Warehouses and factories that move goods on 1200 x 1000 mm runner pallets need an autonomous pallet forklift robot. It must find a loaded pallet on the floor, pick it up, carry it through narrow aisles among people, and set it down, all without a driver. Aisles leave no room for wide turns, so the robot must also travel sideways and turn on the spot with its load.

It enters the pallet from the 1000 mm side. The openings run from 72.5 to 355 mm either side of the pallet's middle. They are 100 to 125 mm high, with no bottom board across them. Floors are dry indoor concrete with ramps, joints and door sills. People walk close by, so the robot must meet ISO 3691-4, with personnel detection and stop functions to performance level d.

We expect to build 200 a year. The maker is a general machinery firm with sheet-metal, welding, machining, paint and assembly shops. Its suppliers cast, forge, mould, extrude, print and heat-treat parts, and sell drives, sensors and electronics.

| Need | Target or limit |
|---|---|
| Payload | 1000 kg, centred 600 mm from the pallet's near edge |
| Travel, laden | lengthwise, sideways and turning on the spot |
| Size without a pallet, ready to travel | at most 1600 x 1450 x 800 mm |
| Circle swept when turning with a pallet | at most 2.1 m |
| Own mass, with battery | at most 600 kg |
| Speed | at least 1.3 m/s laden, 1.5 m/s empty |
| Pick-up, from docked to ready to travel | at most 45 s |
| Work between charges | 6 h |
| Floor, laden | 3 % slope; steps 10 mm high, grooves 10 mm wide |
| Safety | ISO 3691-4, PL d |

**Design reasoning**

Coordinates: x points to the tower, y across, z up; the origin is on the floor under the robot's middle.

**1. Carry the pallet on a deck, not on the forks**

- A counterbalanced truck loses. At 600 kg and 1600 mm long, with its mass centre halfway, it resists tipping with 5886 N x 0.8 m = 4.7 kN m. The load asks 9810 x 0.6 = 5.9 kN m.
- A pallet truck with fixed forks fits the aisle, but load wheels under a fork that enters a 100 mm opening have no height to swivel. It can't travel sideways.
- So the forks run out, lift the pallet from the floor, and the chassis rolls in under it. The pallet is then set down on a deck at 180 mm, with swivelling wheels beneath.

The forks need two slots, which makes the chassis an E: two outer legs, a centre leg and a cross body under a tower. The slot walls stand at y = ±378.

**2. Forks that stand on the floor**

With the forks run out, the load lies 815 mm behind the rear castors. It would tip the robot with 9810 x 0.815 = 8.0 kN m. Cantilevered forks are therefore out, and each fork gets its own rollers: 60 mm at the heel and 70 mm at the tip.

Each fork is 1055 x 175 x 75 mm, with its lowered top at 95. It occupies 138.5 to 313.5 mm off the middle, which leaves 41.5 mm to the opening's outer edge.

The highest opening sets the lift: 125 + 181 for the deck and its treads = 306 mm. Screw jacks would need four or more stages in the 64 mm inside the fork. Two scissor sets in line reach 314 mm at the heel and more at the tip, so 8 mm remains.

**3. Scissors that start almost flat**

The links are 290 mm between pivots, and their ends differ by only 30 mm in height when down. Screw force is load x span / height:

- At the pallet, after 15 mm of rise: 4905 x 286 / 45 = 31 kN.
- With full load at the very bottom: 4905 x 288 / 30 = 47 kN.

The fork's own moving top adds about 2 kN to each.

A 32 x 10 ball screw (120 kN static) draws the sliding ends 162 mm through pull bars. Links are 10 mm S355; pins are ground, hardened 42CrMo4 in dry bushes.

**4. Let the forks float**

Empty forks must clear the floor; laden ones must not hang on the carriage. Each hangs on a profile rail and a spring: 12 N/mm x 74 mm = 890 N against a fork of about 730 N. Tip rollers hang 8 mm clear and heel rollers 12. Under load the fork sinks and rocks until all four stand.

The carriage runs on four 52.5 mm rollers in C45 channels along the slots. Travel is 1135 mm, which puts the backrests 12 mm past the bumper.

**5. Grip that grows with the load**

Two steered, driven wheels give every direction of travel. Mecanum wheels lose, because their small rollers suit steps and joints badly.

Each 140 mm wheel shares a rocker with a castor. The pivot is 120 mm ahead of the wheel and the castor 375 mm, so the wheel takes 255/375 = 68 % of the pivot's load.

With the robot's mass centre estimated at x = 180, the two pivots bear (9810 x 320 + 4905 x 690) / 790 = 8.3 kN laden. That is 2.8 kN a wheel, or 1.5 kN empty. A sprung wheel preset to 2.8 kN would lift the empty robot. I size for 3.5 kN, since loads may lie forward on the pallet.

The rocker swings ±2°, or 13 mm between wheel and castor. Two 125 mm castors carry the legs' open ends.

**6. What each axis needs and has**

| Axis | Needs | Has, rated |
|---|---|---|
| Travel, per wheel | 3 % slope plus 2 % rolling: 735 N / 2 x 0.07 m = 26 N m | 45 N m (130 peak) |
| Steering | scrub at 0.7 grip: 0.7 x 3500 x 0.055/√8 = 48 N m | 80 N m |
| Reach | 1150 kg on the same slope: 560 N | 1250 N |
| Lift, per fork | 33 kN at the pallet | 54 kN (60 peak) |

Steering turns on a 130 x 205 mm crossed-roller ring through a 100:40 gear pair. Reach uses a module 3 rack.

**7. Three legs, one root**

The centre leg has no wheel: the carriage and the cable trough leave 152 mm between its walls, and a 125 mm castor needs a 212 mm well. A 75 mm one would just fit, but asks 25.5/27.5 = 93 % of its load as push on a 10 mm step, against 65 % for the larger. A third of the load on it bends its root with 3270 x 0.762 = 2.5 kN m. Its three 5 mm walls, 139 high, see 52 MPa nominal. They run up through a 60 x 120 x 5 tube that ties the legs together, with a 16 mm radius where they rise. The peak there is estimated at 160 MPa, still to be tested.

**8. Leads that follow the motion**

- A drag chain (20 x 32, bend radius 50) lies in a trough in the centre leg and feeds the carriage.
- The wheel motor's flat cable coils as a clock spring above the wheel, for ±120° of steering.
- Fixed looms run down the outer legs.
- The lead of each fork's sensors hangs behind its backrest in a rolling loop.

**9. Seeing and stopping**

Four safety scanners look out through slits round the corners. A rubber switch edge runs round the base, except across the slots and the centre leg's end. Stop buttons have two channels; the safety controller removes drive torque and can also drop the contactor. The navigation laser stands above the console. A 3D camera in the carriage's back looks for the pallet, and sensors at the fork tips and backrests check it; finding pallets without a driver is still to be tested.

**Making 200 a year**

- Frame, rockers, carriage and forks: mainly laser-cut S355, partly located by tabs in slots, welded, then coated. Pivot bores are finished after welding, because heat moves them.
- Covers and console: mostly 2 mm DC01, cut, bent and, for the console, welded from flat facets.
- Decks: 3 mm S235, punched and embossed.
- Pins, rollers, gears: turned; gears hobbed, loaded pins hardened and ground.
- Thrust blocks, yokes, laser base: milled.
- Cable cups and hubs: printed ASA, as they carry only a cable.
- Bought: servo drives, screws, bearings, castors, battery, sensors and controls.

**Assembly and service**

1. Weld and coat the frame; fit the rack.
2. Build each rocker on the bench, lift it in from below, and screw its pin in from outside.
3. Fit rear castors, then rails on shims that correct the welded frame; add drag chain and centre deck.
4. Build the forks. Tighten the carriage's rear rollers first, since the forks then cover them. Join the forks and fit the eccentric front rollers, which set tip height.
5. Slide the carriage in from the open end; fit the reach drive and end stops.
6. Fit electrics, battery, scanners, outer decks, console and covers.

The hatch opens onto the controllers. The battery is charged in place; changing it means taking off the console and the near tower cover, which lies over its screws.

**Check against the brief**

| Target | Verdict |
|---|---|
| 1000 kg at 600 mm | to be tested; the lift screw holds by the sums above. The centre leg's estimated 160 MPa is below the 355 MPa yield of S355, but fatigue at its welded root must be worked out before release |
| Openings 100 to 125 mm high | met as drawn on a level floor: 2 mm to spare lowered, 8 mm raised; build tolerances to be added up, uneven floors and sagging pallets to be tested |
| All directions, laden | met: both wheels steer ±120°, with 48 N m needed and 80 rated |
| 1600 x 1450 x 800 | met: 1426 x 1296 x 718 |
| 2.1 m circle | met: 1.87 m, set by the pallet's corner |
| 600 kg | met by adding up the parts, which gives about 555 kg; as 500 kg is specified, it must be weighed |
| 1.3 / 1.5 m/s | met: 1.47 / 1.69 |
| 45 s pick-up | met: 2 x 4.1 s reach + 2 x 14.7 s lift = 38 s |
| 6 h | not shown: 48 V x 67 Ah / 470 W = 6.8 h, but only with the whole charge of a new battery. The mean draw must be measured and the loss with age worked out |
| 3 % slope | met: 26 N m a wheel, 45 rated |
| 10 mm step, laden | missed from rest |
| 10 mm groove, laden | met: the smallest roller on the floor, 60 mm, sinks 0.4 mm |
| ISO 3691-4, PL d | to be tested, once the level of each safety function is worked out |

The step fails at the rear castors. They carry 6.5 kN and ask 6.5 x 33.9/52.5 = 4.2 kN; the wheels push 2 x 130/0.07 = 3.7 kN, and even that needs a grip of 0.66. The robot must take such steps rolling, at 0.1 m/s or more. If a stop leaves its castors against one, the drive program, not yet written, must back it off for a run-up, which costs some time and clear floor. Both are to be tested before release for floors with such steps. Starting from rest stays open: it takes larger rear castors, or stronger drives with more load on their wheels, unless the buyer, still to be asked, agrees to the run-up. When it backs over one, the forks' tip rollers, only 8 mm clear, meet the step too and must rock the forks up.

Other trade-offs:

- Only 5 mm separates the fork top from a 100 mm opening, and only 2 mm the pad at its heel. If tolerances and floors take more, the 3 mm pad must get thinner.
- The centre leg's tip is estimated to sink 4.7 mm under load.
- A side force of 1.1 kN moves an extended fork tip by an estimated 10 mm.

design.py (build123d, millimetres) builds the pieces and their assembly, and ends with product, the parts list, where each made piece names the folder of its shop programs. Part 1 of 6:

FILE: design.py
"""Omnidirectional pallet robot for 1000 kg: an E-shaped chassis on two steered wheels, and two scissor forks on a reach carriage."""
import math
from contextlib import contextmanager

from build123d import *


X, Y, Z = Vector(1, 0, 0), Vector(0, 1, 0), Vector(0, 0, 1)
BOTH, ADD, CUT = (-1, 1), Mode.ADD, Mode.SUBTRACT

# Envelope and skin. x points to the tower; the origin lies on the floor under the middle of the plan.
LENGTH, WIDTH, HEIGHT = 1426, 1296, 718
BUMPER_OUT, BUMPER_Z = 18, (30, 58)
BODY_X, BODY_Y, CORNER_R = LENGTH / 2 - BUMPER_OUT, WIDTH / 2 - BUMPER_OUT, 60
SKIN, SEAM = 2, 0.5
FRAME_X, FRAME_Y = BODY_X - SKIN, BODY_Y - SKIN
DECK_Z, DECK_T = 180, 3
TREAD_PITCH, TREAD_L, TREAD_W, TREAD_H = 25, 18, 3, 1.2
SKIRT_X, SKIRT_TOP, APRON_Y = 445, DECK_Z - SEAM, 380
INSET_X, INSET_TOP_X, INSET_Z, INSET_RIM = 328, 243, (56, 137), 12  # the leg's wall lies right behind the inset, so its rim is a step and no bevel
INSET_SCREWS = [(s * x, z) for s in BOTH for x, z in ((255, 78), (205, 114))]
SLIT_X, SLIT_Y, SLIT_Z = 452, 404, (104, 128)
AMBER_X, AMBER_Z = (452, 575), (152, 162)
LAMP_X, LAMP_Y, LAMP_Z = 590, 528, (145, 163)
PEEP_ANGLE, PEEP_Z = 24, (62, 80)
BEZEL_Y, BEZEL_Z, BEZEL_T, BEZEL_DEEP, BEZEL_RIM, BEZEL_FLOOR_R = (82, 165), (70, 165), 14, 10, 3, 3.5
BEZEL_WINDOW = (56, 88, 134)
BEZEL_SCREWS = [(y, z) for y in (-64, 64) for z in (94, 128)]
LOW_SCREW_Z, LOW_CORNER_X, LOW_FRONT_Y, BUMPER_LEAD_Y = 46, (470, 600), (30, 350), 100  # these screws also hold the bumper's rail
SKIRT_SCREW_X, SKIRT_SCREW_Z, END_SCREW = (-433, 0, 433), 164, (409, 157)
SKIRT_SCREWS = [(x, z) for x in SKIRT_SCREW_X for z in (LOW_SCREW_Z, SKIRT_SCREW_Z)]
CORNER_SIDE_SCREWS = [(x, LOW_SCREW_Z) for x in LOW_CORNER_X]
CORNER_END_SCREWS = [(END_SCREW[0], LOW_SCREW_Z), END_SCREW]

# Frame
FLOOR_Z, PLATE, THIN, THICK = 32, 6, 5, 8  # plate thicknesses
FLOOR_TOP, WALL_TOP, END_X = FLOOR_Z + PLATE, DECK_Z - DECK_T, FRAME_X - PLATE
SLOT_Y, CENTRE_Y, TROUGH_Y, TROUGH_END = 378, 110, 52, -663
LEG_IN, LEG_OUT = SLOT_Y + THICK, FRAME_Y - PLATE
LEG_Y, LEG_W = (LEG_IN + LEG_OUT) / 2, LEG_OUT - LEG_IN
KEEL_IN, KEEL_OUT = THIN - CENTRE_Y, TROUGH_Y - THIN
SLOT_END, BULKHEAD_X, BULKHEAD_TOP = 610, 632, 420
WALL_X, END_Y, LOW_WALL_Z = 614, 560, 100  # the walls stop short of the scanners
TAB, FIT, KEEL_TABS, CROSS_TABS = 40, 0.2, (-560, -100, 340), (-250, 250)  # tabs in slots locate the plates for welding
TUBE_X, TUBE_Z = (BULKHEAD_X - 60, BULKHEAD_X), (140, 260)  # a closed section takes the twist between the three legs
TUBE_Y, VENT_HOLE = {"side": (CENTRE_Y, SLOT_Y), "middle": (KEEL_IN, KEEL_OUT), "trough": (TROUGH_Y, -KEEL_IN)}, 16  # the centre leg's walls run up through it as diaphragms
BEAM_Z, BELLY_Z, TOWER_TIE = 132, 100, (12, 500, 520)  # the tower's posts reach down across the legs, and a bar between their heads takes the legs' torque
ROOT_R = 16  # where the centre leg's walls rise into the tube
WELL_X = (-185, 590)  # the legs are open here, and the rockers go in from below
LIFT_EYE_X, LIFT_EYE_Y, LIFT_EYE_D, LIFT_BLOCK = 350, 609, 24, (25, 20)
CLEAT, CLEAT_IN, BRIDGE_T, TRAY_T = 22, 12, 12, 4
DECK_SCREWS = [(x, LEG_IN + CLEAT_IN) for x in (-667, -100, 437)] + [(x, LEG_OUT - CLEAT_IN) for x in (-382, 382)]
CENTRE_SCREWS = [(x, KEEL_IN + CLEAT_IN) for x in (-672, -100, 437)] + [(x, KEEL_OUT - CLEAT_IN) for x in (-100, 437)] + [(-672, -KEEL_IN - CLEAT_IN)]
LEG_RIBS, LEG_TIES, TIE_Z, CENTRE_RIBS = (-400, WELL_X[0] - PLATE / 2), (-25, 418), 140, (-420, -210, 0, 210, 400)
CASTOR, REAR_CASTOR = (100, 75, 18, 36, 35), (WALL_TOP - BRIDGE_T, 125, 28, 40, 42)  # height, wheel, trail, tread and half the pitch of the screws
CASTOR_X, REAR_CASTOR_X, CASTOR_WELL, REAR_CASTOR_WELL = 535, -510, 150, 212
BRIDGE_TABS = (REAR_CASTOR_X, LEG_IN + 60)  # they lie in notches of the slot wall and the end plate, which set the ride height
SCANNER_X, SCANNER_Y, SCANNER_D, SCANNER_HOLES = 645, 580, 80, 24
RAIL_X, RAIL_Z, RAIL_H, RAIL_W, RAIL_T = (-677, BULKHEAD_X), 100.5, 70, 28, 8
SHIM = 2  # packs of 0.5 to 4 behind the rails set their line and gauge on the welded frame
RAIL_Y, RAIL_SCREW_DZ = SLOT_Y - SHIM, 15  # the screws lie clear of the axial rollers' track
RAIL_SEATS = [-632 + 174 * k for k in range(8)]
RAIL_SCREWS = [(x, s * RAIL_SCREW_DZ) for x in RAIL_SEATS for s in BOTH]

# Tower and console
TOWER_X, TOWER_Y, TOWER_R, TOWER_SEAM_X, POST_Y = 455, 573, 35, 567, 536
SHOULDER_Z, CONSOLE_Z, CONSOLE_Y = 525, 575, 318
TOWER_TOP = SHOULDER_Z - SKIN
CREASE_X, BROW_X, CHIN_X, CHIN_Z, CHIN_Y, NOTCH_Y, NOTCH_Z = 589, 676, 691, 412, 308, 405, 420
SCREEN_X, SCREEN_ANGLE, SCREEN_BAY_Y, SCREEN_DOWN = 552, 37, 138, 76
SCREEN, SCREEN_CUT, SCREEN_HOLES, GLASS = (142, 262), (112, 232), (64, 124), (58, 118)
BUTTON_DOWN, PUSH_Y, SELECTOR_Y, PANEL_HOLE = 48, (-252, 200, 252), (-304, -200, 304), 22.3
STOP_X, STOP_Y = 645, 491
VENT_X, VENT_Y, VENT_L, VENT_W = 563, (396, 415), 156, 6
HATCH_Y, HATCH_Z = 325, (186, 382)
HATCH_SCREWS = [(y, z) for y in (-312, 0, 312) for z in (198, 370)]
TOWER_SCREW_Z = (194, 508)
FRONT_SCREWS = [(y, z) for y in (-520, 520) for z in TOWER_SCREW_Z]
LOW_FRONT_SCREWS = [(s * y, LOW_SCREW_Z) for s in BOTH for y in LOW_FRONT_Y]
REAR_SCREWS = [(y, z) for y in (405, 505) for z in TOWER_SCREW_Z]
SEAM_SCREW = 13
REAR_LUG_Y, FRONT_LUG_Y, LUG_Z = REAR_SCREWS[0][0], FRONT_SCREWS[-1][0], TOWER_SCREW_Z[1]  # four of the covers' screws also hold the console
NICHE_X, NICHE_Y, NICHE_T = (495, 650), 523, 4
NICHE_BAR, NICHE_SCREW_X, NICHE_SCREW_Z = 16, (520, 625), (188, 490)  # it comes out over the fuses and the contactor
GUARD_Z, GUARD_H, GUARD_Y, GUARD_SCREW_Y = 212, 20, 641, 555
ISOLATOR_AT, CHARGE_SOCKET_AT, PENDANT_SOCKET_AT = (528, 262), (612, 300), (570, 245)
PENDANT_Z, PENDANT_FOOT = (455, 565), 310
LASER_X, MAST_X, MAST_Y, MAST_Z = 478, (420, 514), (85, 48), (593, 612)
MAST_SCREWS = [(x, y) for x in (472, 504) for y in (-66, 66)]
LASER_SCREWS = [(LASER_X + dx, y) for dx in (-12, 18) for y in (-24, 24)]
LASER_LEAD = (LASER_X + 3, 8)  # place and size of the way for its lead
HOOD_X, HOOD_W, HOOD_T, HOOD_SCREWS = 495, 48, 5, [(y, 594) for y in (-14, 14)]
ANTENNAS, ANTENNA_D, ANTENNA_H = [(y, 546) for y in (-96, 96)], 40, 14  # on the console's back

# Rocker, about its steered wheel. It carries that wheel behind its pivot and a castor ahead, so the wheel takes 68 % of whatever the pivot bears
DRIVE_X, WHEEL_D, WHEEL_W, BARREL_D, HUB_D = 160, 140, 55, 86, 110
AXLE_Z, STEER_RANGE = WHEEL_D / 2, 120
MODULE, BACKLASH, GEAR_W, STEER_TEETH, STEER_PINION_TEETH = 2, 0.15, 12, 100, 40
GEAR_Z, GEAR_BORE, PINION_HUB_D, PINION_L, PINION_KEY_L = 116, 124, 30, 28, 25
STEER_PINION_W = GEAR_W - 2  # its teeth pass under the slewing ring's fixed race
RING_Z, RING_H, RING_D, RING_PCD = GEAR_Z + GEAR_W, 25, (130, 205), (145, 190)
RING_ANGLES = range(30, 360, 60)
ARM_Z, ARM_T, ARM_RECESS, ARM_Y = RING_Z + RING_H - 2, 12, 2, 106
ARM_HOLE, ARM_COUNTERBORE, ARM_CLAMPS = 170, (11, 6.2), [(a * 102, b * 42) for a in BOTH for b in BOTH]
# The wheel motor's flat cable, 4 x 19, lies on edge as a clock spring between a fixed hub and a cup that steers. Its 610 allow 400 degrees, and it bends to 8 thicknesses at the least.
FLAT_T, FLAT_W, CUP_WALL, CUP_D, SPIRAL_HUB_D, SPIRAL_R, SPIRAL_QUARTERS = 4, 19, 2, RING_D[0] - 0.6, 60, (33, 54), 9
CUP_Z = WHEEL_D + 3  # its floor keeps the cable off the tyre
LID_Z, CUP_EAR = CUP_Z + CUP_WALL + FLAT_W + 1, (22, 2)
EAR_SLEEVE_D, EAR_SLEEVE_HEAD = 11, (15, 1)  # a headed steel sleeve in each ear takes the screw's preload
STEER_X = -MODULE * (STEER_TEETH + STEER_PINION_TEETH) / 2
SHELF_Z, SERVO_PILOT = 104, 50  # pilot of a 60 mm servo flange
STEER_SCREWS = [(STEER_X + dx, y) for dx in (-22, 22) for y in (-39, 39)]
PIVOT_X, PIVOT_Z, PIVOT_D, SPIGOT_D, PIVOT_TUBE_D = 120, 90, 20, 16, 32
SPIGOT_PITCH, PIVOT_SINK = 1, 26  # the pin screws into the slot wall, and its head lies in a countersink of the outer wall
SWING = 2  # degrees each way, to the leg's ties: wheel and castor may stand 13 apart in height
NOSE_X, NOSE_T = CASTOR_X - DRIVE_X, 10
DRIVER_X, DRIVER_Y, DRIVER_SHELF_Z, RIB_LOW = 215, 45, 50, 42
FORK_CHEEK_T, MOTOR_PCD, MOTOR_FLANGE = 15, 98, 108
WHEEL_BOLT_X, WHEEL_BOLT_Y = RING_PCD[0] / 2 * math.cos(math.radians(30)), RING_PCD[0] / 4

# Carriage, with the forks home
REACH, OUT = 1135, 1077
CAR_X, CAR_STEP_X, CAR_Y, CAR_TOP, CAR_STEP_Z, CAR_HEM_Z = (452, 627), 568, 344, 492, 265, 185
CHEEK_T, INNER_CHEEK_T, REACH_FOOT_T = 12, 10, 10
CHEEK_Y, BACK_X = CAR_Y - SKIN - CHEEK_T, CAR_X[0] + THICK
CAR_LOW, NOSE_Z, BACK_LEG_Y, INNER_CHEEK_Y, INNER_CHEEK_Z = FLOOR_TOP + 6, (76, 135), 304, 137, (78, 240)
BRACE_X, BRACE_Y, BRACE_TOP, EAR_Y, EAR_Z = CAR_STEP_X - SKIN - 1 - PLATE, CENTRE_Y + 6, CAR_STEP_Z + 5, SLOT_Y - 3, (139, CAR_HEM_Z - 2)  # its ears meet the end stops
BUFFER_D, BUFFER_L, STOP_BLOCK_L, STOP_BLOCK_T, STOP_BLOCK_H = 15, 15, 50, 20, 20
ROLLER_D, STUD_D, ROLLER_NUT = 52.5, 20, (30, 10)
ROLLER_X, ROLLER_PLAY = (472, 622), RAIL_H - 2 * RAIL_T - ROLLER_D  # the front ones run home into windows of the bulkhead
ROLLERS = [(x, RAIL_Z + s * ROLLER_PLAY / 2) for x, s in zip(ROLLER_X, BOTH)]  # the forks' weight lays one on the lower flange and one on the upper
ECCENTRIC = 1  # turning a front stud raises or lowers its roller by this much, and the fork tips by 7; the rear studs are plain
STUDS = [ROLLERS[0], (ROLLERS[1][0] + ECCENTRIC, ROLLERS[1][1])]
STOP_BLOCK_AT, HOME_BUFFER = (BRACE_X - REACH - BUFFER_L - STOP_BLOCK_L / 2, SLOT_Y - STOP_BLOCK_T / 2, 152), (CHEEK_Y + CHEEK_T / 2, 58)
STOP_SCREWS = (-17, 3)  # from the block's middle
HOOD_SIDE_SCREWS = [(x, z) for x in (468, 546) for z in (200, 470)]
RACK_MODULE, REACH_TEETH, REACH_X, RACK_Z, RACK_GAPS = 3, 30, 509, 172, (-9, 121)
RACK_W, RACK_H, MESH_PLAY = GEAR_W + 4, 22, 0.8  # the pinion runs 4 off the wall, and so far out of mesh that the rollers' play can't bind it
RACK_Y, REACH_Z, REACH_FACE_Y, REACH_GEARBOX_L = CENTRE_Y - THIN - RACK_W, RACK_Z + RACK_MODULE * REACH_TEETH / 2 + MESH_PLAY, 76, 72
RACK_SCREWS, RACK_SCREW_Z, RACK_SET = [-600 + 280 * k for k in range(5)], RACK_Z - 13, 1  # slots set the mesh
BRACKET_Z, BRACKET_SCREWS = (203, 311), [(y, z) for y in (22, 58) for z in (217, 297)]
CHAIN_Y, CHAIN_W, CHAIN_H, CHAIN_R, CHAIN_PITCH, CHAIN_X = 70, 32, 20, 50, 30, (-582, -15)
CHAIN_TOP, TOW_END, TOW_Y, TOW_W = FLOOR_TOP + CHAIN_H + 2 * CHAIN_R, 537, 64, 20
TOW_SCREWS, TOW_FEET = [(TOW_Y + s * 5, 196) for s in BOTH], [(TOW_END - dx, TOW_Y) for dx in (6, 16)]
# Each fork is guided at both side bars: by a profile rail outside, and by a lug in a slot of the inner cheek. The two, 150 apart, take a side force at the tip as a couple.
# That force is 1.1 kN at the most: the chassis is unladen while the forks are out, and its two driven tyres let it swing away at 0.55 to 0.75 kN
GUIDE_X, GUIDE_Z, GUIDE_BLOCKS = 510, (58, 328), (125, 285)
GUIDE_SCREWS = [(s * 12, 73 + 60 * k) for s in BOTH for k in range(5)]
LUG_W, LUG_H, LUG_T, LUG_CROWN, LUG_PLAY = 24, 44, 15, 200, 0.3
# A laden fork sinks until its tip rollers land, and then rocks on the lower guide block and the lug until its heel rollers do
TIP_CLEAR, HEEL_CLEAR, FLOAT_STOP, ROCK = 8, 12, 24, 1
FLOAT_D, FLOAT_WIRE, FLOAT_COILS, FLOAT_L, FLOAT_FREE = 48, 5.5, 10, 112, 186  # 12 N/mm; 900 N hold up a fork of 730 N
CHAIN_FEET = [(CHAIN_X[1] + dx, CHAIN_Y) for dx in (8, 22)]
LIFT_SENSOR_Y, LIFT_SENSOR_Z, DECK_EYE, LOOP_WAY = 142, (282, 312), (-30, 272), (165, 295)
REACH_SENSORS, REACH_SENSOR_DZ = (ROLLER_X[0] - REACH + 8, ROLLER_X[1] - 10), 19  # they see a roller from the side, with the forks run out and home
SENSOR_L, LIFT_SENSOR_L, SENSOR_NUT = 36, 60, (18, 6)
CAR_CAMERA, CAR_CAMERA_X, CAR_CAMERA_Z = (96, 26), 440, 470  # it looks through the carriage's back, behind the backrests' face
CAR_CAMERA_SCREWS, CAR_DRIVERS = [(s * 56, CAR_CAMERA_Z) for s in BOTH], [(y, 388) for y in (-90, 0, 90)]

# Fork, about the middle of its root
# It enters the 1000 side of a 1200 x 1000 runner pallet (EPAL 3, EN 13698-2: openings 100 high, from 72.5 to 355 off the middle). Openings may be 100 to 125 high, with no bottom board across them.
# Lowered, its top stands at 95
FORK_L, FORK_W, FORK_T, FORK_SPAN, FORK_LOW, FORK_HIGH, LOAD_CENTRE = 1055, 175, 75, 627, 95, 316, 600
FORK_X, FORK_Y, FORK_Z = 410, (FORK_SPAN - FORK_W) / 2, FORK_LOW - FORK_T  # at home the backrests stand 5 before the laser's hood and keep the load off it
TIP_L, TIP_W, TIP_Z, FORK_BEND_R, HEEL = 113, 130, 58, 8, 14
HEEL_RELIEF = 10  # the flanges end this far short of the web, and rise past the lift switches out of their range
BACKREST_W, BACKREST_T, BACKREST_Z = 206, 12, 305
LIFT_SENSOR_X, REACH_SENSOR_Y = FORK_X + BACKREST_T + 4, RAIL_Y - RAIL_T + 0.5  # their faces, set 3.5 to 4 from what they sense
PAD_SCREWS = [(-48, y) for y in (-24, 24)]
WEB_Z, TRAY_Z = FORK_LOW - PLATE, FORK_Z + THIN
# its scissors and screw
LINK_L, LINK_T, PIN_D, PIN_END_D, BUSH_D, TRACK_ROLLER_D = 290, 10, 20, 18, 23, 34
SLIP, PIN_OVER, PRESS = 0.04, 0.01, 0.03  # pins are ground under size where they slip in; a pressed end is k6 and its hole reamed under size: 0.04 tight
LOW_Z, HIGH_Z = TRAY_Z + TRACK_ROLLER_D / 2, WEB_Z - TRACK_ROLLER_D / 2
SPAN = math.sqrt(LINK_L**2 - (HIGH_Z - LOW_Z) ** 2)
STROKE = SPAN - math.sqrt(LINK_L**2 - (HIGH_Z - LOW_Z + FORK_HIGH - FORK_LOW + (TIP_CLEAR + HEEL_CLEAR) / 2) ** 2)  # full height while it stands on its rollers
PIVOTS = (-310, -635)
PLAY, SHIM_RING = 1, (28, 0.5)  # each plate has this much room for being rolled over size; shims, picked at assembly, take up what is left
TOP_RAIL_T, LANE = 12, LINK_T + PLAY
BAR_Y, TRAY_TABS = 64, (-140, -690)  # the side bars' inner faces lie against notches of the floor, so their thickness goes outward
PULL_Y, OUTER_Y, INNER_Y = BAR_Y - LANE, BAR_Y - 2 * LANE, BAR_Y - 3 * LANE
TOP_RAIL_Y, BAR_OUT = INNER_Y - PLAY - TOP_RAIL_T, BAR_Y + LINK_T
TOP_SCREWS = [x - dx for x in PIVOTS for dx in (35, 95)]
TRACK_WEB_T, TRACK_WEB_X, TRACK_WEB_TOP, PLUG_D, PLUG_COLLAR = 4, (-968, -395), 75, 22, (27, 1.5)
AXLES, LOAD_AXLE_D, LOAD_ROLLER_D, LOAD_ROLLER_W, SLEEVE_L = (0, -982), 15, (60, 70), 36, 52  # at the heel and at the tip
SLEEVE_D, LOAD_ROLLER_Y = (18, LOAD_AXLE_D + 0.25), (SLEEVE_L + LOAD_ROLLER_W + 1) / 2
AXLES_Z = [clear + d / 2 for clear, d in zip((HEEL_CLEAR, TIP_CLEAR), LOAD_ROLLER_D)]
SET_SCREW = (5, 6)  # from below, in the inner side bar: they keep the foot pins and the tip's axle from turning
SET_SEATS = [(x, LOW_Z, PIN_D) for x in PIVOTS] + [(AXLES[1], AXLES_Z[1], LOAD_AXLE_D)]  # the pin's axis and diameter
BAR_TOP, BAR_END, UPRIGHT_X, UPRIGHT_Z, INNER_UPRIGHT_Z = WEB_Z - 8, -1002, (52, 145), 350, 160
TIP_PLATE_X, TIP_EYE_Z, EYE_Z, EYE_T, EYE_SCREW_Y = -1030, 70, FORK_LOW + 20, 8, 13  # the tip sensor, and the pallet sensor behind the backrest
SCREW_Z, SCREW_D, LEAD, SCREW_END = (LOW_Z + HIGH_Z) / 2, 32, 10, -291
YOKE_X, YOKE_Z, EAR_H = (-270, -222), (SCREW_Z - 31, SCREW_Z + 31), 24
NUT_D, NUT_L, NUT_FLANGE, NUT_PCD, NUT_ANGLES = 50, 90, (80, 12), 65, (0, 45, 135, 180, 225, 315)  # ball nut DIN 69051, 32 x 10
THRUST_X, THRUST_Y, THRUST_H, THRUST_HOLE = (35, 72), BAR_Y - PLAY, 76, 50
THRUST_Z = (FORK_Z, FORK_Z + THRUST_H)
DOWEL_D, THRUST_SCREW = 16, (THRUST_X[0] + 13, sum(THRUST_Z) / 2)
DOWELS = [(THRUST_SCREW[0], THRUST_SCREW[1] + s * 22) for s in BOTH]  # two a side make the block a rigid cross member; bars and block are reamed through one jig
JOURNAL_D, BEARING_D, BEARING_L, BEARING_RING, WASHER_D, LOCK_NUT = 25, 57, 50, 20, 47, (38, 12)  # screw drive bearing ZARN 2557
SEAL_D, SEAL_L, SEAT_X = 62, 6, THRUST_X[0] + 14
SHOULDER_X, NIPPLE_X = SEAT_X - (BEARING_L - BEARING_RING) / 2, SEAT_X + BEARING_RING / 2
STUB_D, STUB, SCREW_KEY = 22, (BEARING_L + LOCK_NUT[1] + 1, 106), (6, 40, 3.5)  # the screw's end in the gearbox, from its shoulder; its key's width, length and seat
GEARBOX_SCREWS = [(y, SCREW_Z + dz) for y in (-50, 50) for dz in (-22, 22)]
DISC_X, DISC_D, DISC_FLANGE, DISC_GROOVE = GUIDE_X - FORK_X, 70, 86, 2
DISC_SCREWS = [(dx, dz) for dx in (-23, 23) for dz in (-16, 16)]
HANGER_Y = BAR_Y + LINK_T / 2

# Electrical units: length, width and height of each case, and its place on its wall
FOOT_T, FOOT_EAR, SOCKET_H = 3, 6, 6
DRIVER, COMPUTER, CONTROLLER, SWITCH = (110, 75, 33), (160, 110, 36), (130, 90, 36), (110, 70, 36)
FUSE, CONTACTOR, BUS, CONVERTER, SPEAKER = (80, 34, 35), (70, 50, 60), (130, 30, 35), (100, 50, 32), (70, 36, 50)
PANEL_X, PANEL_Y, PANEL_Z = BULKHEAD_X + THIN, 300, (210, 358)  # the plate and all its sockets lie within the hatch's opening
PANEL_SCREWS = [(y, z) for y in (-290, 290) for z in (218, 350)]
COMPUTER_AT, SWITCH_AT, CONTROLLER_AT, BOARD_AT = ((y, sum(PANEL_Z) / 2) for y in (-200, -35, 113, 243))
BOARD, BOARD_HOLES, BOARD_T, STANDOFF = (90, 70), (40, 30), 1.6, 8
BOARD_PLUGS = {"controller": (-27, 28), "sensors": (-9, 28), "computer": (9, 28), "supply": (27, 28)}
ISOLATOR, ISOLATOR_STUD = (52, 36), (14, 16)  # its body behind the panel; its M8 studs' place and length
BAY_X, BUSH_HOLE, STOP_LEAD_AT, BUMPER_LEADS = 550, 8, (STOP_X - 5, SHOULDER_Z - 37), [(s * BUMPER_LEAD_Y, LOW_SCREW_Z) for s in BOTH]
FUSE_Z, CONTACTOR_Z, BUS_Z, CONVERTER_Z, SPEAKER_Z = 430, 360, 290, 215, 472
BATTERY_X, BATTERY_Y, BATTERY_Z = (TOWER_X + SKIN + PLATE, 679), END_Y, (BEAM_Z + TRAY_T, 470)
BATTERY_SCREWS = [(y, z) for y in (404, 521) for z in (240, 420)]  # through the tower's post, from outside
DUCT_X, DUCT_Z = (646, 680), [(44, 170), (195, 470)]
CAMERA_X, CAMERA_FEET, CHARGER_AT = (647, BODY_X - BEZEL_T), 60, (660, -220)

PITCH = {3: 0.5, 4: 0.7, 5: 0.8, 6: 1, 8: 1.25, 12: 1.75}
CLEAR = {3: 3.4, 4: 4.5, 5: 5.5, 6: 6.6, 8: 9}
LEAD_IN, SUNK_HEAD = 0.5, 2.24  # ISO 10642, times the thread's diameter


# Planes and features that many pieces use
def plan(z=0):
    """A level plane: x and y."""
    return Plane.XY.offset(z)


def side(y=0):
    """A lengthwise plane: x and z. It extrudes toward -y."""
    return Plane.XZ.offset(-y)


def across(x=0):
    """A crosswise plane: y and z. It extrudes toward +x."""
    return Plane.YZ.offset(x)


def polar(r, degrees):
    return r * math.cos(math.radians(degrees)), r * math.sin(math.radians(degrees))


def ring(d, angles, about=(0, 0)):
    return [(about[0] + polar(d / 2, a)[0], about[1] + polar(d / 2, a)[1]) for a in angles]


def square(half, about=(0, 0)):
    return [(about[0] + a * half, about[1] + b * half) for a in BOTH for b in BOTH]


def mirrored(half):
    """An outline from its half at positive first coordinates."""
    return [*half, *((-p[0], *p[1:]) for p in reversed(half))]


def rounded_face(points):
    """A face through (x, y) or (x, y, corner radius)."""
    if sum(a[0] * b[1] - a[1] * b[0] for a, b in zip(points, [*points[1:], points[0]])) < 0:
        points = points[::-1]
    corners, edges = [], []
    for k, point in enumerate(points):
        a, p, b = (Vector(*q[:2]) for q in (points[k - 1], point, points[(k + 1) % len(points)]))
        r, u, v = point[2] if len(point) > 2 else 0, (a - p).normalized(), (b - p).normalized()
        half = math.radians(u.get_angle(v)) / 2
        corners.append((p + u * (r / math.tan(half)), p + (u + v).normalized() * (r / math.sin(half) - r), p + v * (r / math.tan(half))) if r else (p,))
    for corner, following in zip(corners, [*corners[1:], corners[0]]):
        if len(corner) == 3:
            edges.append(Edge.make_three_point_arc(*corner))
        if (corner[-1] - following[0]).length > 1e-6:
            edges.append(Edge.make_line(corner[-1], following[0]))
    return Face(Wire(edges))


def outline(*points, mode=ADD):
    add(rounded_face(list(points)), mode=mode)


def field(u0, u1, v0, v1, r=0, mode=ADD):
    outline((u0, v0, r), (u1, v0, r), (u1, v1, r), (u0, v1, r), mode=mode)


def holes(d, points):
    with Locations(*points):
        Circle(d / 2, mode=CUT)


def slot(u0, u1, v, w):
    with Locations(((u0 + u1) / 2, v)):
        SlotCenterToCenter(abs(u1 - u0), w, mode=CUT)


def tabs(places, v0, v1, width=TAB):
    for u in places:
        field(u - width / 2, u + width / 2, v0, v1)


def notches(places, v0, v1, width=TAB):
    """The room for tabs of this width."""
    for u in places:
        field(u - width / 2 - FIT, u + width / 2 + FIT, v0, v1, mode=CUT)


def inset(points, by):
    """A polygon's corners after each edge has moved to its left by its own amount."""
    lines = [(Vector(*a[:2]), (Vector(*b[:2]) - Vector(*a[:2])).normalized()) for a, b in zip(points, [*points[1:], points[0]])]
    lines = [(p + Z.cross(u) * d, u) for (p, u), d in zip(lines, by)]
    met = [p + u * ((q - p).cross(v).Z / u.cross(v).Z) for (p, u), (q, v) in zip([lines[-1], *lines], lines)]
    return [(p.X, p.Y) for p in met]


def strip(path, t, r):
    """The section of a sheet that is bent along a path: t thick to the path's left, with the inside radius r."""
    ways = [(Vector(*b) - Vector(*a)).normalized() for a, b in zip(path, path[1:])]
    near, far = [], []
    for p, u, v in zip(path, [ways[0], *ways], [*ways, ways[-1]]):
        q, turn = Vector(*p) + Z.cross(u + v) * (t / (1 + u.dot(v))), u.cross(v).Z
        near.append((*p, 0 if abs(turn) < 1e-9 else r + t * (turn > 0)))
        far.append((q.X, q.Y, 0 if abs(turn) < 1e-9 else r + t * (turn < 0)))
    outline(*near, *reversed(far))


def block(x0, x1, y0, y1, z0, z1, r=0, mode=ADD):
    base = rounded_face([(x0, y0, r), (x1, y0, r), (x1, y1, r), (x0, y1, r)])
    extrude(plan(z0) * base, amount=z1 - z0, dir=Z, mode=mode)


def rod(d, starts, way, length, mode=ADD):
    with Locations(*(Location(Plane(p, z_dir=way)) for p in starts)):
        Cylinder(d / 2, length, align=(Align.CENTER, Align.CENTER, Align.MIN), mode=mode)


def drill(d, starts, way, depth):
    rod(d, starts, way, depth, CUT)


def tapped(d, starts, way, depth):
    """Blind threads, with their tap drill three pitches deeper."""
    drill(d, starts, way, depth)
    drill(d - PITCH[d], starts, way, depth + 3 * PITCH[d])


def countersunk(d, starts, way, depth):
    with Locations(*(Location(Plane(p, z_dir=-way)) for p in starts)):
        CounterSinkHole(CLEAR[d] / 2, SUNK_HEAD * d / 2, depth, 90)


def lead_in(part, *diameters):
    """Chamfers the mouths of the bores that have these diameters."""
    chamfer([e for e in part.edges().filter_by(GeomType.CIRCLE) if e.is_closed and any(abs(2 * e.radius - d) < 1e-3 for d in diameters)], LEAD_IN)


def mouth(d, starts, way):
    """Chamfers one end of a bore."""
    with Locations(*(Location(Plane(p, z_dir=way)) for p in starts)):
        Cone(d / 2 + LEAD_IN, d / 2, LEAD_IN, align=(Align.CENTER, Align.CENTER, Align.MIN), mode=CUT)


def turned(*profile):
    """A body of revolution about z, from (diameter, z)."""
    revolve(Plane.XZ * rounded_face([(p[0] / 2, *p[1:]) for p in profile]), Axis.Z)


def hexagon(flats, z0, z1, mode=ADD):
    extrude(plan(z0) * rounded_face(ring(flats / math.cos(math.pi / 6), range(0, 360, 60))), amount=z1 - z0, dir=Z, mode=mode)


def gear_face(teeth, module=MODULE):
    """Involute teeth of 20 degrees, one of them on +x."""
    pitch, pressure = module * teeth / 2, math.radians(20)
    base, root, tip = pitch * math.cos(pressure), pitch - 1.25 * module, pitch + module

    def flank(r, k, hand):
        a = math.acos(min(base / r, 1))
        half = (math.pi * module / 2 - BACKLASH) / (2 * pitch) + math.tan(pressure) - pressure - math.tan(a) + a
        return polar(r, 360 * k / teeth + hand * math.degrees(half))

    edges = []
    for k in range(teeth):
        edges += [Edge.make_three_point_arc(*(flank(r, k, -1) for r in (root, pitch, tip))), Edge.make_line(flank(tip, k, -1), flank(tip, k, 1)),
                  Edge.make_three_point_arc(*(flank(r, k, 1) for r in (tip, pitch, root))), Edge.make_line(flank(root, k, 1), flank(root, k + 1, -1))]
    return Face(Wire(edges))


def feet(case, at, upright=False):
    """The two screw places of an electrical unit."""
    reach = case[0] / 2 + FOOT_EAR
    return [(at[0], at[1] + s * reach) if upright else (at[0] + s * reach, at[1]) for s in BOTH]


# ---------------------------------------------------------------- welded frame
def scanner_feet(a, b):
    reach = polar(SCANNER_HOLES, 45)[0]
    return [(a * (SCANNER_X + s * reach), b * (SCANNER_Y - s * reach)) for s in BOTH]


def make_floor_plate():
    flank = [(FRAME_X, FRAME_Y, CORNER_R - SKIN), (WELL_X[1], FRAME_Y), (WELL_X[1], SLOT_Y), (SLOT_END, SLOT_Y, 6), (SLOT_END, CENTRE_Y, 25), (-FRAME_X, CENTRE_Y)]
    with BuildPart() as plate:
        with BuildSketch(plan(FLOOR_Z)):
            outline(*flank, *((p[0], -p[1], *p[2:]) for p in reversed(flank)))
            holes(CASTOR_WELL, [(CASTOR_X, s * LEG_Y) for s in BOTH])
            for y0, y1 in ((-CENTRE_Y, KEEL_IN), (TROUGH_Y - PLATE, TROUGH_Y), (-KEEL_IN, CENTRE_Y)):
                notches(KEEL_TABS, y0, y1)
            for x in (BULKHEAD_X, END_X):
                for y in CROSS_TABS:
                    notches([x + PLATE / 2], y - TAB / 2 - FIT, y + TAB / 2 + FIT, PLATE)
            holes(CLEAR[4], [p for s in BOTH for p in scanner_feet(1, s)] + [(sum(CAMERA_X) / 2, s * CAMERA_FEET) for s in BOTH] + CHAIN_FEET)
            holes(4, [(CHARGER_AT[0], CHARGER_AT[1] + s * 62) for s in BOTH])
            holes(20, [CHARGER_AT])
        extrude(amount=PLATE)
    return plate.part


def make_leg_floor():
    """About the middle of its thickness, so that it serves either hand."""
    with BuildPart() as plate:
        with BuildSketch():
            outline((WELL_X[0], SLOT_Y), (WELL_X[0], FRAME_Y), (-FRAME_X, FRAME_Y, CORNER_R - SKIN), (-FRAME_X, SLOT_Y))
            holes(REAR_CASTOR_WELL, [(REAR_CASTOR_X, LEG_Y)])
            holes(CLEAR[4], scanner_feet(-1, 1))
            notches(LEG_RIBS, LEG_IN + 25 - FIT, LEG_IN + 25 + TAB + FIT, PLATE)
        extrude(amount=PLATE / 2, both=True)
    return plate.part


def leg_wall():
    """What both walls of a leg have: a long tab between the floors, and notches for the ties."""
    field(WELL_X[0] + FIT, WELL_X[1] - FIT, FLOOR_Z, FLOOR_TOP)
    notches(LEG_TIES, WALL_TOP - BRIDGE_T, WALL_TOP, THICK)


def slot_wall(hand):
    with BuildPart() as wall:
        with BuildSketch(side(hand * (SLOT_Y + THICK / 2) + THICK / 2)):
            outline((-END_X, FLOOR_TOP), (END_X, FLOOR_TOP), (END_X, DUCT_Z[1][1] + 8), (BROW_X - 6, TOWER_TOP), (TOWER_X + SKIN + PLATE, TOWER_TOP), (TOWER_X + SKIN + PLATE, WALL_TOP), (-END_X, WALL_TOP))
            leg_wall()
            notches(BRIDGE_TABS[:1], WALL_TOP - BRIDGE_T, WALL_TOP, 2 * TAB)
            field(*DUCT_X, DUCT_Z[0][0] + 2, DUCT_Z[0][1], 6, CUT)
            field(*DUCT_X, *DUCT_Z[1], 6, CUT)
            holes(SPIGOT_D, [(DRIVE_X + PIVOT_X, PIVOT_Z)])
            holes(6, [(x, RAIL_Z + dz) for x, dz in RAIL_SCREWS])
            holes(CLEAR[6], [(STOP_BLOCK_AT[0] + dx, STOP_BLOCK_AT[2]) for dx in STOP_SCREWS])
            holes(BUSH_HOLE, [STOP_LEAD_AT])
            if hand > 0:
                holes(4, [p for case, z in ((FUSE, FUSE_Z), (CONTACTOR, CONTACTOR_Z), (BUS, BUS_Z), (CONVERTER, CONVERTER_Z), (SPEAKER, SPEAKER_Z)) for p in feet(case, (BAY_X, z))])
                holes(12, [(x, RAIL_Z + REACH_SENSOR_DZ) for x in REACH_SENSORS])
        extrude(amount=THICK)
    return wall.part


def make_near_slot_wall():
    return slot_wall(-1)


def make_far_slot_wall():
    return slot_wall(1)


LAMP_GAP = (AMBER_Z[0] - 5, AMBER_Z[1] + 5)


def outer_wall(hand):
    with BuildPart() as wall:
        with BuildSketch(side(hand * (FRAME_Y - PLATE / 2) + PLATE / 2)):
            outline(*mirrored([(WALL_X, FLOOR_TOP), (WALL_X, LOW_WALL_Z, 3), (SKIRT_X + 3, LOW_WALL_Z, 3), (SKIRT_X + 3, WALL_TOP)]))
            field(SKIRT_X, BATTERY_X[0], BEAM_Z, WALL_TOP)  # it reaches the tower's post above and below the amber lamp
            field(SKIRT_X + 3, WALL_X, *LAMP_GAP, 3, CUT)
            leg_wall()
            holes(5, SKIRT_SCREWS + [(s * x, z) for s in BOTH for x, z in CORNER_SIDE_SCREWS])
            holes(4, INSET_SCREWS)
        extrude(amount=PLATE)
        with Locations(Location(Plane((DRIVE_X + PIVOT_X, hand * FRAME_Y, PIVOT_Z), z_dir=hand * Y))):
            CounterSinkHole(PIVOT_D / 2, PIVOT_SINK / 2, PLATE, 90)
    return wall.part


def make_near_outer_wall():
    return outer_wall(-1)


def make_outer_wall():
    return outer_wall(1)


def keel_wall(rack):
    with BuildPart() as wall:
        with BuildSketch(side()):
            outline((-END_X, FLOOR_TOP), (BULKHEAD_X, FLOOR_TOP), (BULKHEAD_X, TUBE_Z[1]), (TUBE_X[0], TUBE_Z[1], 2 * THIN), (TUBE_X[0], WALL_TOP, ROOT_R), (-END_X, WALL_TOP))
            holes(VENT_HOLE, [(sum(TUBE_X) / 2, TUBE_Z[1] - 25)])
            tabs(KEEL_TABS, FLOOR_Z, FLOOR_TOP)
            if rack:
                with Locations(*((x, RACK_SCREW_Z) for x in RACK_SCREWS)):
                    SlotCenterToCenter(2 * RACK_SET, CLEAR[6], rotation=90, mode=CUT)
            else:
                notches(CENTRE_RIBS, WALL_TOP - BRIDGE_T, WALL_TOP, THIN)
        extrude(amount=THIN)
    return wall.part


def make_centre_wall():
    return keel_wall(False)


def make_rack_wall():
    return keel_wall(True)


def cross_tube(start, end):
    with BuildPart() as tube:
        with BuildSketch(side(end)):
            field(*TUBE_X, *TUBE_Z, 2 * THIN)
            field(TUBE_X[0] + THIN, TUBE_X[1] - THIN, TUBE_Z[0] + THIN, TUBE_Z[1] - THIN, THIN, CUT)
        extrude(amount=end - start)
    return tube.part


def make_torsion_tube():
    return cross_tube(*TUBE_Y["side"])


def make_middle_tube():
    return cross_tube(*TUBE_Y["middle"])


def make_trough_tube():
    return cross_tube(*TUBE_Y["trough"])


def make_tower_tie():
    with BuildPart() as bar:
        block(BATTERY_X[0], BATTERY_X[0] + TOWER_TIE[0], -SLOT_Y, SLOT_Y, *TOWER_TIE[1:])
    return bar.part


def make_centre_end_plate():
    with BuildPart() as plate:
        with BuildSketch(across(-FRAME_X)):
            field(-CENTRE_Y, CENTRE_Y, FLOOR_TOP, WALL_TOP)
        extrude(amount=PLATE)
    return plate.part


def scanner_gap():
    """The edge of an end plate from the floor up, round the scanner's slit and the lamp."""
    return [(END_Y, FLOOR_TOP), (END_Y, LOW_WALL_Z, 3), (SLIT_Y - 2, LOW_WALL_Z, 3), (SLIT_Y - 2, SLIT_Z[1] + 4, 3), (LAMP_Y - 10, SLIT_Z[1] + 4, 3), (LAMP_Y - 10, WALL_TOP - 6, 3)]


def make_leg_end_plate():
    with BuildPart() as plate:
        with BuildSketch(across(-PLATE / 2)):
            outline((SLOT_Y, FLOOR_TOP), *scanner_gap()[:-1], (LAMP_Y - 10, WALL_TOP), (SLOT_Y, WALL_TOP))
            notches(BRIDGE_TABS[1:], WALL_TOP - BRIDGE_T, WALL_TOP)
            holes(5, CORNER_END_SCREWS)
        extrude(amount=PLATE)
    return plate.part


def bezel_corners(grow=0):
    corners = mirrored([(BEZEL_Y[0], BEZEL_Z[0]), (BEZEL_Y[1], BEZEL_Z[1])])
    return inset(corners, [-grow] * 4)


def make_front_plate():
    with BuildPart() as plate:
        with BuildSketch(across(END_X)):
            outline(*mirrored([*scanner_gap(), (END_Y, WALL_TOP - 6), (END_Y, WALL_TOP), (POST_Y, WALL_TOP), (POST_Y, TOWER_TOP), (NOTCH_Y + 20, TOWER_TOP), (CHIN_Y + 15, CHIN_Z - 8, 10)]))
            tabs(CROSS_TABS, FLOOR_Z, FLOOR_TOP)
            field(22 - HATCH_Y, HATCH_Y - 22, HATCH_Z[0] + 6, HATCH_Z[1] - 6, 10, CUT)
            for z in HATCH_Z:  # ears for the hatch's middle screws
                field(-10, 10, z - 21, z + 21, 6)
            outline(*((*p, 3) for p in bezel_corners(SEAM)), mode=CUT)
            for s in BOTH:
                field(s * (LEG_IN + 25), s * (POST_Y - 35), DECK_Z + 35, NOTCH_Z + 10, 15, CUT)
            holes(BUSH_HOLE, BUMPER_LEADS)
            holes(CLEAR[5], [p for p in FRONT_SCREWS if p[1] == LUG_Z])
            holes(5, HATCH_SCREWS + [p for p in FRONT_SCREWS if p[1] != LUG_Z] + LOW_FRONT_SCREWS + [(s * y, z) for s in BOTH for y, z in CORNER_END_SCREWS])
        extrude(amount=PLATE)
    return plate.part


def make_bulkhead():
    with BuildPart() as plate:
        with BuildSketch(across(BULKHEAD_X)):
            field(-SLOT_Y, SLOT_Y, FLOOR_TOP, BULKHEAD_TOP)
            tabs(CROSS_TABS, FLOOR_Z, FLOOR_TOP)
            holes(5, PANEL_SCREWS)
            holes(4, [(s * HOME_BUFFER[0], HOME_BUFFER[1]) for s in BOTH])
            for s in BOTH:  # room for the carriage's front rollers
                field(s * (CHEEK_Y - ROLLER_NUT[1] - 4), s * (RAIL_Y - RAIL_T + 2), NOSE_Z[0] - 4, NOSE_Z[1] + 2, 4, CUT)
            field(CHAIN_Y + 10, -KEEL_IN, FLOOR_TOP + 30, TUBE_Z[0] - 4, 6, CUT)  # cable way
        extrude(amount=THIN)
    return plate.part


def tower_post(hand):
    with BuildPart() as plate:
        with BuildSketch(across(TOWER_X + SKIN)):
            field(hand * SLOT_Y, hand * POST_Y, WALL_TOP, TOWER_TOP)
            belly = [(POST_Y - 60, BEAM_Z, 20), (POST_Y - 25, BELLY_Z, 30), (POST_Y + 25, BELLY_Z, 30), (LEG_OUT - 16, BEAM_Z, 20)]  # between the rocker's ribs
            outline(*((hand * y, *more) for y, *more in ((LEG_IN, WALL_TOP), (LEG_IN, BEAM_Z), *belly, (LEG_OUT, BEAM_Z), (LEG_OUT, WALL_TOP))))
            field(hand * (LEG_OUT - 3), hand * FRAME_Y, *LAMP_GAP, 2, CUT)
            field(hand * (LEG_IN + 35), hand * (POST_Y - 45), DECK_Z + 60, TOWER_TOP - 35, 25, CUT)
            holes(5, [(hand * y, z) for y, z in REAR_SCREWS if (y, z) != (REAR_LUG_Y, LUG_Z)])
            holes(CLEAR[5], [(hand * REAR_LUG_Y, LUG_Z)])
        extrude(amount=PLATE)
        if hand < 0:
            countersunk(6, [(TOWER_X + SKIN, -y, z) for y, z in BATTERY_SCREWS], X, PLATE)
    return plate.part


def make_battery_post():
    return tower_post(-1)


def make_tower_post():
    return tower_post(1)


def make_seam_post():
    with BuildPart() as plate:
        with BuildSketch(side(SKIN + PLATE - TOWER_Y)):
            field(TOWER_SEAM_X - 26, TOWER_SEAM_X + 26, DECK_Z, TOWER_TOP)
            holes(5, [(TOWER_SEAM_X + s * SEAM_SCREW, z) for s in BOTH for z in TOWER_SCREW_Z])
        extrude(amount=PLATE)
    return plate.part


def sill(inner, r=0):
    """The dark ledge at the foot of the tower."""
    with BuildPart() as plate:
        with BuildSketch(plan(WALL_TOP)):
            outline((TOWER_X - 27, POST_Y), (BATTERY_X[0], POST_Y), (BATTERY_X[0], inner), (END_X, inner, r), (END_X, POST_Y), (FRAME_X, POST_Y), (FRAME_X, FRAME_Y, CORNER_R - SKIN), (TOWER_X - 27, FRAME_Y))
            outline((0, 0), (TOWER_X + SEAM, 0), (TOWER_X + SEAM, FRAME_Y + SEAM, 50 + SEAM), (0, FRAME_Y + SEAM), mode=CUT)
        extrude(amount=DECK_T)
    return plate.part


def make_near_sill():
    return sill(BATTERY_Y + 2, 18)


def make_far_sill():
    return sill(NICHE_Y - 3)


def make_niche():
    x0, x1 = NICHE_X[0] + SEAM, NICHE_X[1] - SEAM
    with BuildPart() as niche:
        with BuildSketch(plan(DECK_Z)):
            strip([(x0, TOWER_Y), (x0, NICHE_Y), (x1, NICHE_Y), (x1, TOWER_Y)], NICHE_T, NICHE_T)
        extrude(amount=TOWER_TOP - DECK_Z)
        drill(PANEL_HOLE, [(x, NICHE_Y, z) for x, z in (ISOLATOR_AT, CHARGE_SOCKET_AT, PENDANT_SOCKET_AT)], Y, NICHE_T)
        drill(CLEAR[5], [(x, NICHE_Y, z) for x in NICHE_SCREW_X for z in NICHE_SCREW_Z], Y, NICHE_T)
        drill(4, [(x0, GUARD_SCREW_Y + dy, GUARD_Z) for dy in (-6, 6)], X, x1 - x0)
    return niche.part


def make_niche_bar():
    start, half = TOWER_X + SKIN + PLATE, NICHE_BAR / 2
    with BuildPart() as bar:
        with BuildSketch(side(NICHE_Y)):
            outline((start, -half), (END_X, -half), (END_X, 0), (END_X - half, half), (start, half))  # the cut corner clears a cover screw's tip
            holes(5, [(x, 0) for x in NICHE_SCREW_X])
        extrude(amount=PLATE)
    return bar.part


def make_leg_rib():
    with BuildPart() as rib:
        with BuildSketch(across(-PLATE / 2)):
            field(LEG_IN, LEG_OUT, FLOOR_TOP, WALL_TOP)
            tabs([LEG_IN + 25 + TAB / 2], FLOOR_Z, FLOOR_TOP)
            field(LEG_IN + 14, LEG_OUT - 14, FLOOR_TOP + 20, WALL_TOP - 35, 15, CUT)  # cable way
        extrude(amount=PLATE)
    return rib.part


def make_leg_tie():
    """It joins a leg's walls over the rocker, and stops the rocker's swing."""
    with BuildPart() as tie:
        with BuildSketch(across(-THICK / 2)):
            field(LEG_IN, LEG_OUT, TIE_Z, WALL_TOP)
            field(SLOT_Y, FRAME_Y, WALL_TOP - BRIDGE_T, WALL_TOP)
            slot(LEG_IN + 26, LEG_IN + 44, (TIE_Z + WALL_TOP) / 2, 12)  # cable way
        extrude(amount=THICK)
    return tie.part

def make_centre_rib():
    with BuildPart() as rib:
        with BuildSketch(across(-THIN / 2)):
            field(KEEL_IN, KEEL_OUT, FLOOR_TOP, WALL_TOP)
            field(-CENTRE_Y, TROUGH_Y, WALL_TOP - BRIDGE_T, WALL_TOP)
            holes(80, [((KEEL_IN + KEEL_OUT) / 2, (FLOOR_TOP + WALL_TOP) / 2)])
        extrude(amount=THIN)
    return rib.part


def rear_bridge(hand):
    """It carries the rear castor, and the deck's corner; it keeps 3 off the lamps."""
    rib, lamp = LEG_RIBS[0] - PLATE / 2, 10
    with BuildPart() as plate:
        with BuildSketch(plan(WALL_TOP - BRIDGE_T)):
            outline((rib, LEG_IN), (rib, LEG_OUT), (-SKIRT_X, LEG_OUT), (-SKIRT_X, FRAME_Y - lamp), (lamp - FRAME_X, FRAME_Y - lamp, CORNER_R - SKIN - lamp), (lamp - FRAME_X, LAMP_Y - 10), (-END_X, LAMP_Y - 10), (-END_X, LEG_IN))
            tabs(BRIDGE_TABS[:1], SLOT_Y, LEG_IN, 2 * TAB)
            field(-FRAME_X, -END_X, BRIDGE_TABS[1] - TAB / 2, BRIDGE_TABS[1] + TAB / 2)
            notches(SKIRT_SCREW_X[:1], LEG_OUT - 4, LEG_OUT, 8)  # room for a screw's tip
            holes(4, DECK_SCREWS[:1])
        extrude(amount=BRIDGE_T)
        countersunk(8, [(*p, WALL_TOP) for p in square(REAR_CASTOR[-1], (REAR_CASTOR_X, LEG_Y))], -Z, BRIDGE_T)
        if hand < 0:
            mirror(about=Plane.XZ, mode=Mode.REPLACE)
    return plate.part


def make_near_bridge():
    return rear_bridge(-1)


def make_far_bridge():
    return rear_bridge(1)


def bay_floor(hand):
    """It also ties the foot of the tower's post to the bulkhead and the front plate."""
    with BuildPart() as tray:
        with BuildSketch(plan(BEAM_Z)):
            field(BATTERY_X[0], END_X, hand * LEG_IN, hand * (BATTERY_Y - 5))
            if hand > 0:
                holes(44, [(610, 452)])  # cable way
        extrude(amount=TRAY_T)
    return tray.part


def make_battery_tray():
    return bay_floor(-1)


def make_bay_floor():
    return bay_floor(1)


def make_cleat():
    with BuildPart() as cleat:
        with BuildSketch():
            outline((-CLEAT / 2, -CLEAT_IN), (CLEAT / 2, -CLEAT_IN), (CLEAT / 2, CLEAT - CLEAT_IN, 4), (-CLEAT / 2, CLEAT - CLEAT_IN, 4))
            holes(4, [(0, 0)])
        extrude(amount=-PLATE)
    return cleat.part


def make_lifting_block():
    with BuildPart() as lug:
        with BuildSketch():
            Rectangle(LIFT_BLOCK[0], 2 * (LEG_OUT - LIFT_EYE_Y))
            holes(12, [(0, 0)])
        extrude(amount=-LIFT_BLOCK[1])
    return lug.part


def make_reach_rail():
    """A channel along x, its back on y = 0 and its flanges toward -y."""
    with BuildPart() as rail:
        with BuildSketch(across(RAIL_X[0])):
            field(-RAIL_W, 0, -RAIL_H / 2, RAIL_H / 2)
            field(-RAIL_W, -RAIL_T, RAIL_T - RAIL_H / 2, RAIL_H / 2 - RAIL_T, mode=CUT)
        extrude(amount=RAIL_X[1] - RAIL_X[0])
        countersunk(6, [(x, -RAIL_T, dz) for x, dz in RAIL_SCREWS], Y, RAIL_T)
        drill(13, [(x, -RAIL_T, REACH_SENSOR_DZ) for x in REACH_SENSORS], Y, RAIL_T)
    return rail.part


def make_rail_shim():
    with BuildPart() as shim:
        with BuildSketch(side(SHIM / 2)):
            Rectangle(24, RAIL_H - 10)
            holes(CLEAR[6], [(0, s * RAIL_SCREW_DZ) for s in BOTH])
        extrude(amount=SHIM)
    return shim.part


def make_stop_block():
    with BuildPart() as stop:
        with BuildSketch():
            Rectangle(STOP_BLOCK_L, STOP_BLOCK_H)
            holes(6, [(dx, 0) for dx in STOP_SCREWS])
        extrude(amount=STOP_BLOCK_T)
        tapped(4, [(STOP_BLOCK_L / 2, 0, STOP_BLOCK_T / 2)], -X, 12)
    return stop.part


# ---------------------------------------------------------------- rocker and drive unit
def make_arm_plate():
    with BuildPart() as plate:
        with BuildSketch(plan(ARM_Z)):
            outline(*mirrored([(38, -ARM_Y), (110, -46, 10), (110, 46, 10), (38, ARM_Y)]))
            holes(ARM_HOLE, [(0, 0)])
            holes(5, ARM_CLAMPS)  # they hold it on the mill, and the front two then take the cable hub
        extrude(amount=ARM_T)
        drill(RING_D[1], [(0, 0, ARM_Z)], Z, ARM_RECESS)  # pilot of the slewing ring
        mouth(RING_D[1], [(0, 0, ARM_Z)], Z)
        with Locations(*((x, y, ARM_Z + ARM_T) for x, y in ring(RING_PCD[1], RING_ANGLES))):
            CounterBoreHole(CLEAR[6] / 2, ARM_COUNTERBORE[0] / 2, ARM_COUNTERBORE[1])
    return plate.part


def make_cable_cup():
    top, seat, ears = LID_Z - 0.5, RING_Z + RING_H, [(0, s * RING_PCD[0] / 2) for s in BOTH]
    with BuildPart() as cup:
        with BuildSketch(plan(seat)):
            SlotCenterToCenter(RING_PCD[0], CUP_EAR[0], rotation=90)
            holes(EAR_SLEEVE_D + 0.4, ears)
        extrude(amount=CUP_EAR[1])
        turned((0, CUP_Z), (CUP_D - 2 * LEAD_IN, CUP_Z), (CUP_D, CUP_Z + LEAD_IN), (CUP_D, top), (0, top))
        drill(CUP_D - 2 * CUP_WALL, [(0, 0, top)], -Z, top - CUP_Z - CUP_WALL)
        block(-10, FLAT_W - 4, SPIRAL_R[1] - FLAT_T, SPIRAL_R[1] + FLAT_T, CUP_Z, top, 2, CUT)  # the cable goes down to the motor, beside the tyre
    return cup.part


def make_cable_hub():
    """The cable comes over its lid, drops into the hub, and leaves that through a gap."""
    top, pads, skirt = LID_Z + CUP_WALL, ARM_CLAMPS[2:], CUP_D + 2
    with BuildPart() as hub:
        with BuildSketch(plan(LID_Z)):
            Circle(skirt / 2 + CUP_WALL)
            field(0, pads[0][0] + 8, pads[0][1] - 8, pads[1][1] + 8, 8)
        extrude(amount=CUP_WALL)
        turned((skirt, LID_Z - 3), (skirt + 2 * CUP_WALL, LID_Z - 3), (skirt + 2 * CUP_WALL, LID_Z), (skirt, LID_Z))
        rod(SPIRAL_HUB_D, [(0, 0, LID_Z)], -Z, FLAT_W)
        rod(14, [(*p, LID_Z) for p in pads], -Z, LID_Z - ARM_Z - ARM_T)
        drill(SPIRAL_HUB_D - 2 * CUP_WALL, [(0, 0, top)], -Z, top - CUP_Z)
        block(-SPIRAL_HUB_D / 2 - 1, 0, -FLAT_W, FLAT_W, CUP_Z, LID_Z, mode=CUT)
        drill(CLEAR[5], [(*p, top) for p in pads], -Z, top - ARM_Z)
    return hub.part


def stop_z(tie):
    """The height of the rib where it meets one of the leg's ties at the end of its swing."""
    cos, sin = polar(1, SWING)
    return PIVOT_Z + (TIE_Z - PIVOT_Z) * cos - (abs(tie - DRIVE_X - PIVOT_X) + THICK / 2) * sin


def make_arm_rib():
    tail, neck = (x - DRIVE_X for x in LEG_TIES)
    top, nose = ARM_Z + ARM_T / 2, CASTOR[0] + NOSE_T
    with BuildPart() as rib:
        with BuildSketch(side(THICK / 2)):
            outline((tail - 12, 84, 8), (70, 84, 20), (PIVOT_X - 10, RIB_LOW, 20), (DRIVER_X + 70, RIB_LOW, 20), (NOSE_X + 37, CASTOR[0] - 14, 8), (NOSE_X + 37, nose, 3), (neck + 27, nose, 8),
                    (neck + 12, stop_z(LEG_TIES[1]), 4), (neck - 90, stop_z(LEG_TIES[1]), 40), (45, top, 10), (-45, top, 10), (-100, stop_z(LEG_TIES[0]), 40), (tail - 12, stop_z(LEG_TIES[0]), 4))
            holes(PIVOT_TUBE_D + 0.3, [(PIVOT_X, PIVOT_Z)])
            notches([NOSE_X], CASTOR[0], nose)
            notches([STEER_X], SHELF_Z, SHELF_Z + THICK + FIT)
        extrude(amount=THICK)
    return rib.part


def make_motor_shelf():
    with BuildPart() as shelf:
        with BuildSketch(plan(SHELF_Z)):
            field(STEER_X - 50, STEER_X + 35, -ARM_Y, ARM_Y)
            tabs([STEER_X], -ARM_Y - THICK, ARM_Y + THICK)
            holes(SERVO_PILOT, [(STEER_X, 0)])
            holes(5, STEER_SCREWS)
        extrude(amount=THICK)
        mouth(SERVO_PILOT, [(STEER_X, 0, SHELF_Z)], Z)
    return shelf.part


def make_driver_shelf():
    with BuildPart() as shelf:
        with BuildSketch(plan(DRIVER_SHELF_Z)):
            field(DRIVER_X - 70, DRIVER_X + 70, -ARM_Y, ARM_Y)
            holes(4, [p for s in BOTH for p in feet(DRIVER, (DRIVER_X, s * DRIVER_Y))])
        extrude(amount=THIN)
    return shelf.part


def make_castor_bridge():
    with BuildPart() as plate:
        with BuildSketch(plan(CASTOR[0])):
            half = [(NOSE_X - 50, ARM_Y), (NOSE_X + 25, ARM_Y), (NOSE_X + 50, 50, 10)]
            outline(*half, *((p[0], -p[1], *p[2:]) for p in reversed(half)))
            tabs([NOSE_X], -ARM_Y - THICK, ARM_Y + THICK)
            holes(CLEAR[8], square(CASTOR[-1], (NOSE_X, 0)))
        extrude(amount=NOSE_T)
    return plate.part


PIVOT_TUBE_L, PIVOT_TUBE_BORE, PIVOT_BUSH, PIN_CHAMFER = LEG_W - 1, 22, (23, 20), 0.8
HANGER_STEM, HANGER_HEAD, HANGER_BORE, HANGER_HEX, SHELF_HOLE = THICK + FLOAT_STOP, THICK + FLOAT_L, 10, (17, 7), 25
HANGER_SCREW, HANGER_THREAD, HANGER_STUD = 6, 18, (110, 15)  # the stud's length, and how deep it is locked into the fork's upright
HANGER = [(14, 0), (15, 0.5), (15, HANGER_STEM), (31, HANGER_STEM), (32, HANGER_STEM + 0.5), (32, HANGER_HEAD),
          (FLOAT_D, HANGER_HEAD), (FLOAT_D + 1, HANGER_HEAD + 0.5), (FLOAT_D + 1, HANGER_HEAD + 5)]
HANGER_L = HANGER[-1][1] + HANGER_HEX[1]


def make_spring_hanger():
    """A sleeve nut. It is 21 down its stud before it meets the free spring, and is run on until its stem seats; undone, it slackens the spring before it comes off."""
    with BuildPart() as hanger:
        turned((0, 0), *HANGER, (0, HANGER[-1][1]))
        hexagon(HANGER_HEX[0], HANGER[-1][1], HANGER_L)
        drill(HANGER_BORE, [(0, 0, HANGER_L)], -Z, HANGER_L - HANGER_THREAD)
        drill(HANGER_SCREW, [(0, 0, 0)], Z, HANGER_THREAD)
    return hanger.part


def make_float_spring():
    return sleeve(FLOAT_D - 2 * FLOAT_WIRE, FLOAT_D, FLOAT_L)


def make_pivot_tube():
    with BuildPart() as tube:
        turned((PIVOT_TUBE_BORE, 0), (PIVOT_TUBE_D, 0), (PIVOT_TUBE_D, PIVOT_TUBE_L), (PIVOT_TUBE_BORE, PIVOT_TUBE_L))
        for z, way in ((0, Z), (PIVOT_TUBE_L, -Z)):
            drill(PIVOT_BUSH[0], [(0, 0, z)], way, PIVOT_BUSH[1])
            mouth(PIVOT_BUSH[0], [(0, 0, z)], way)
    return tube.part
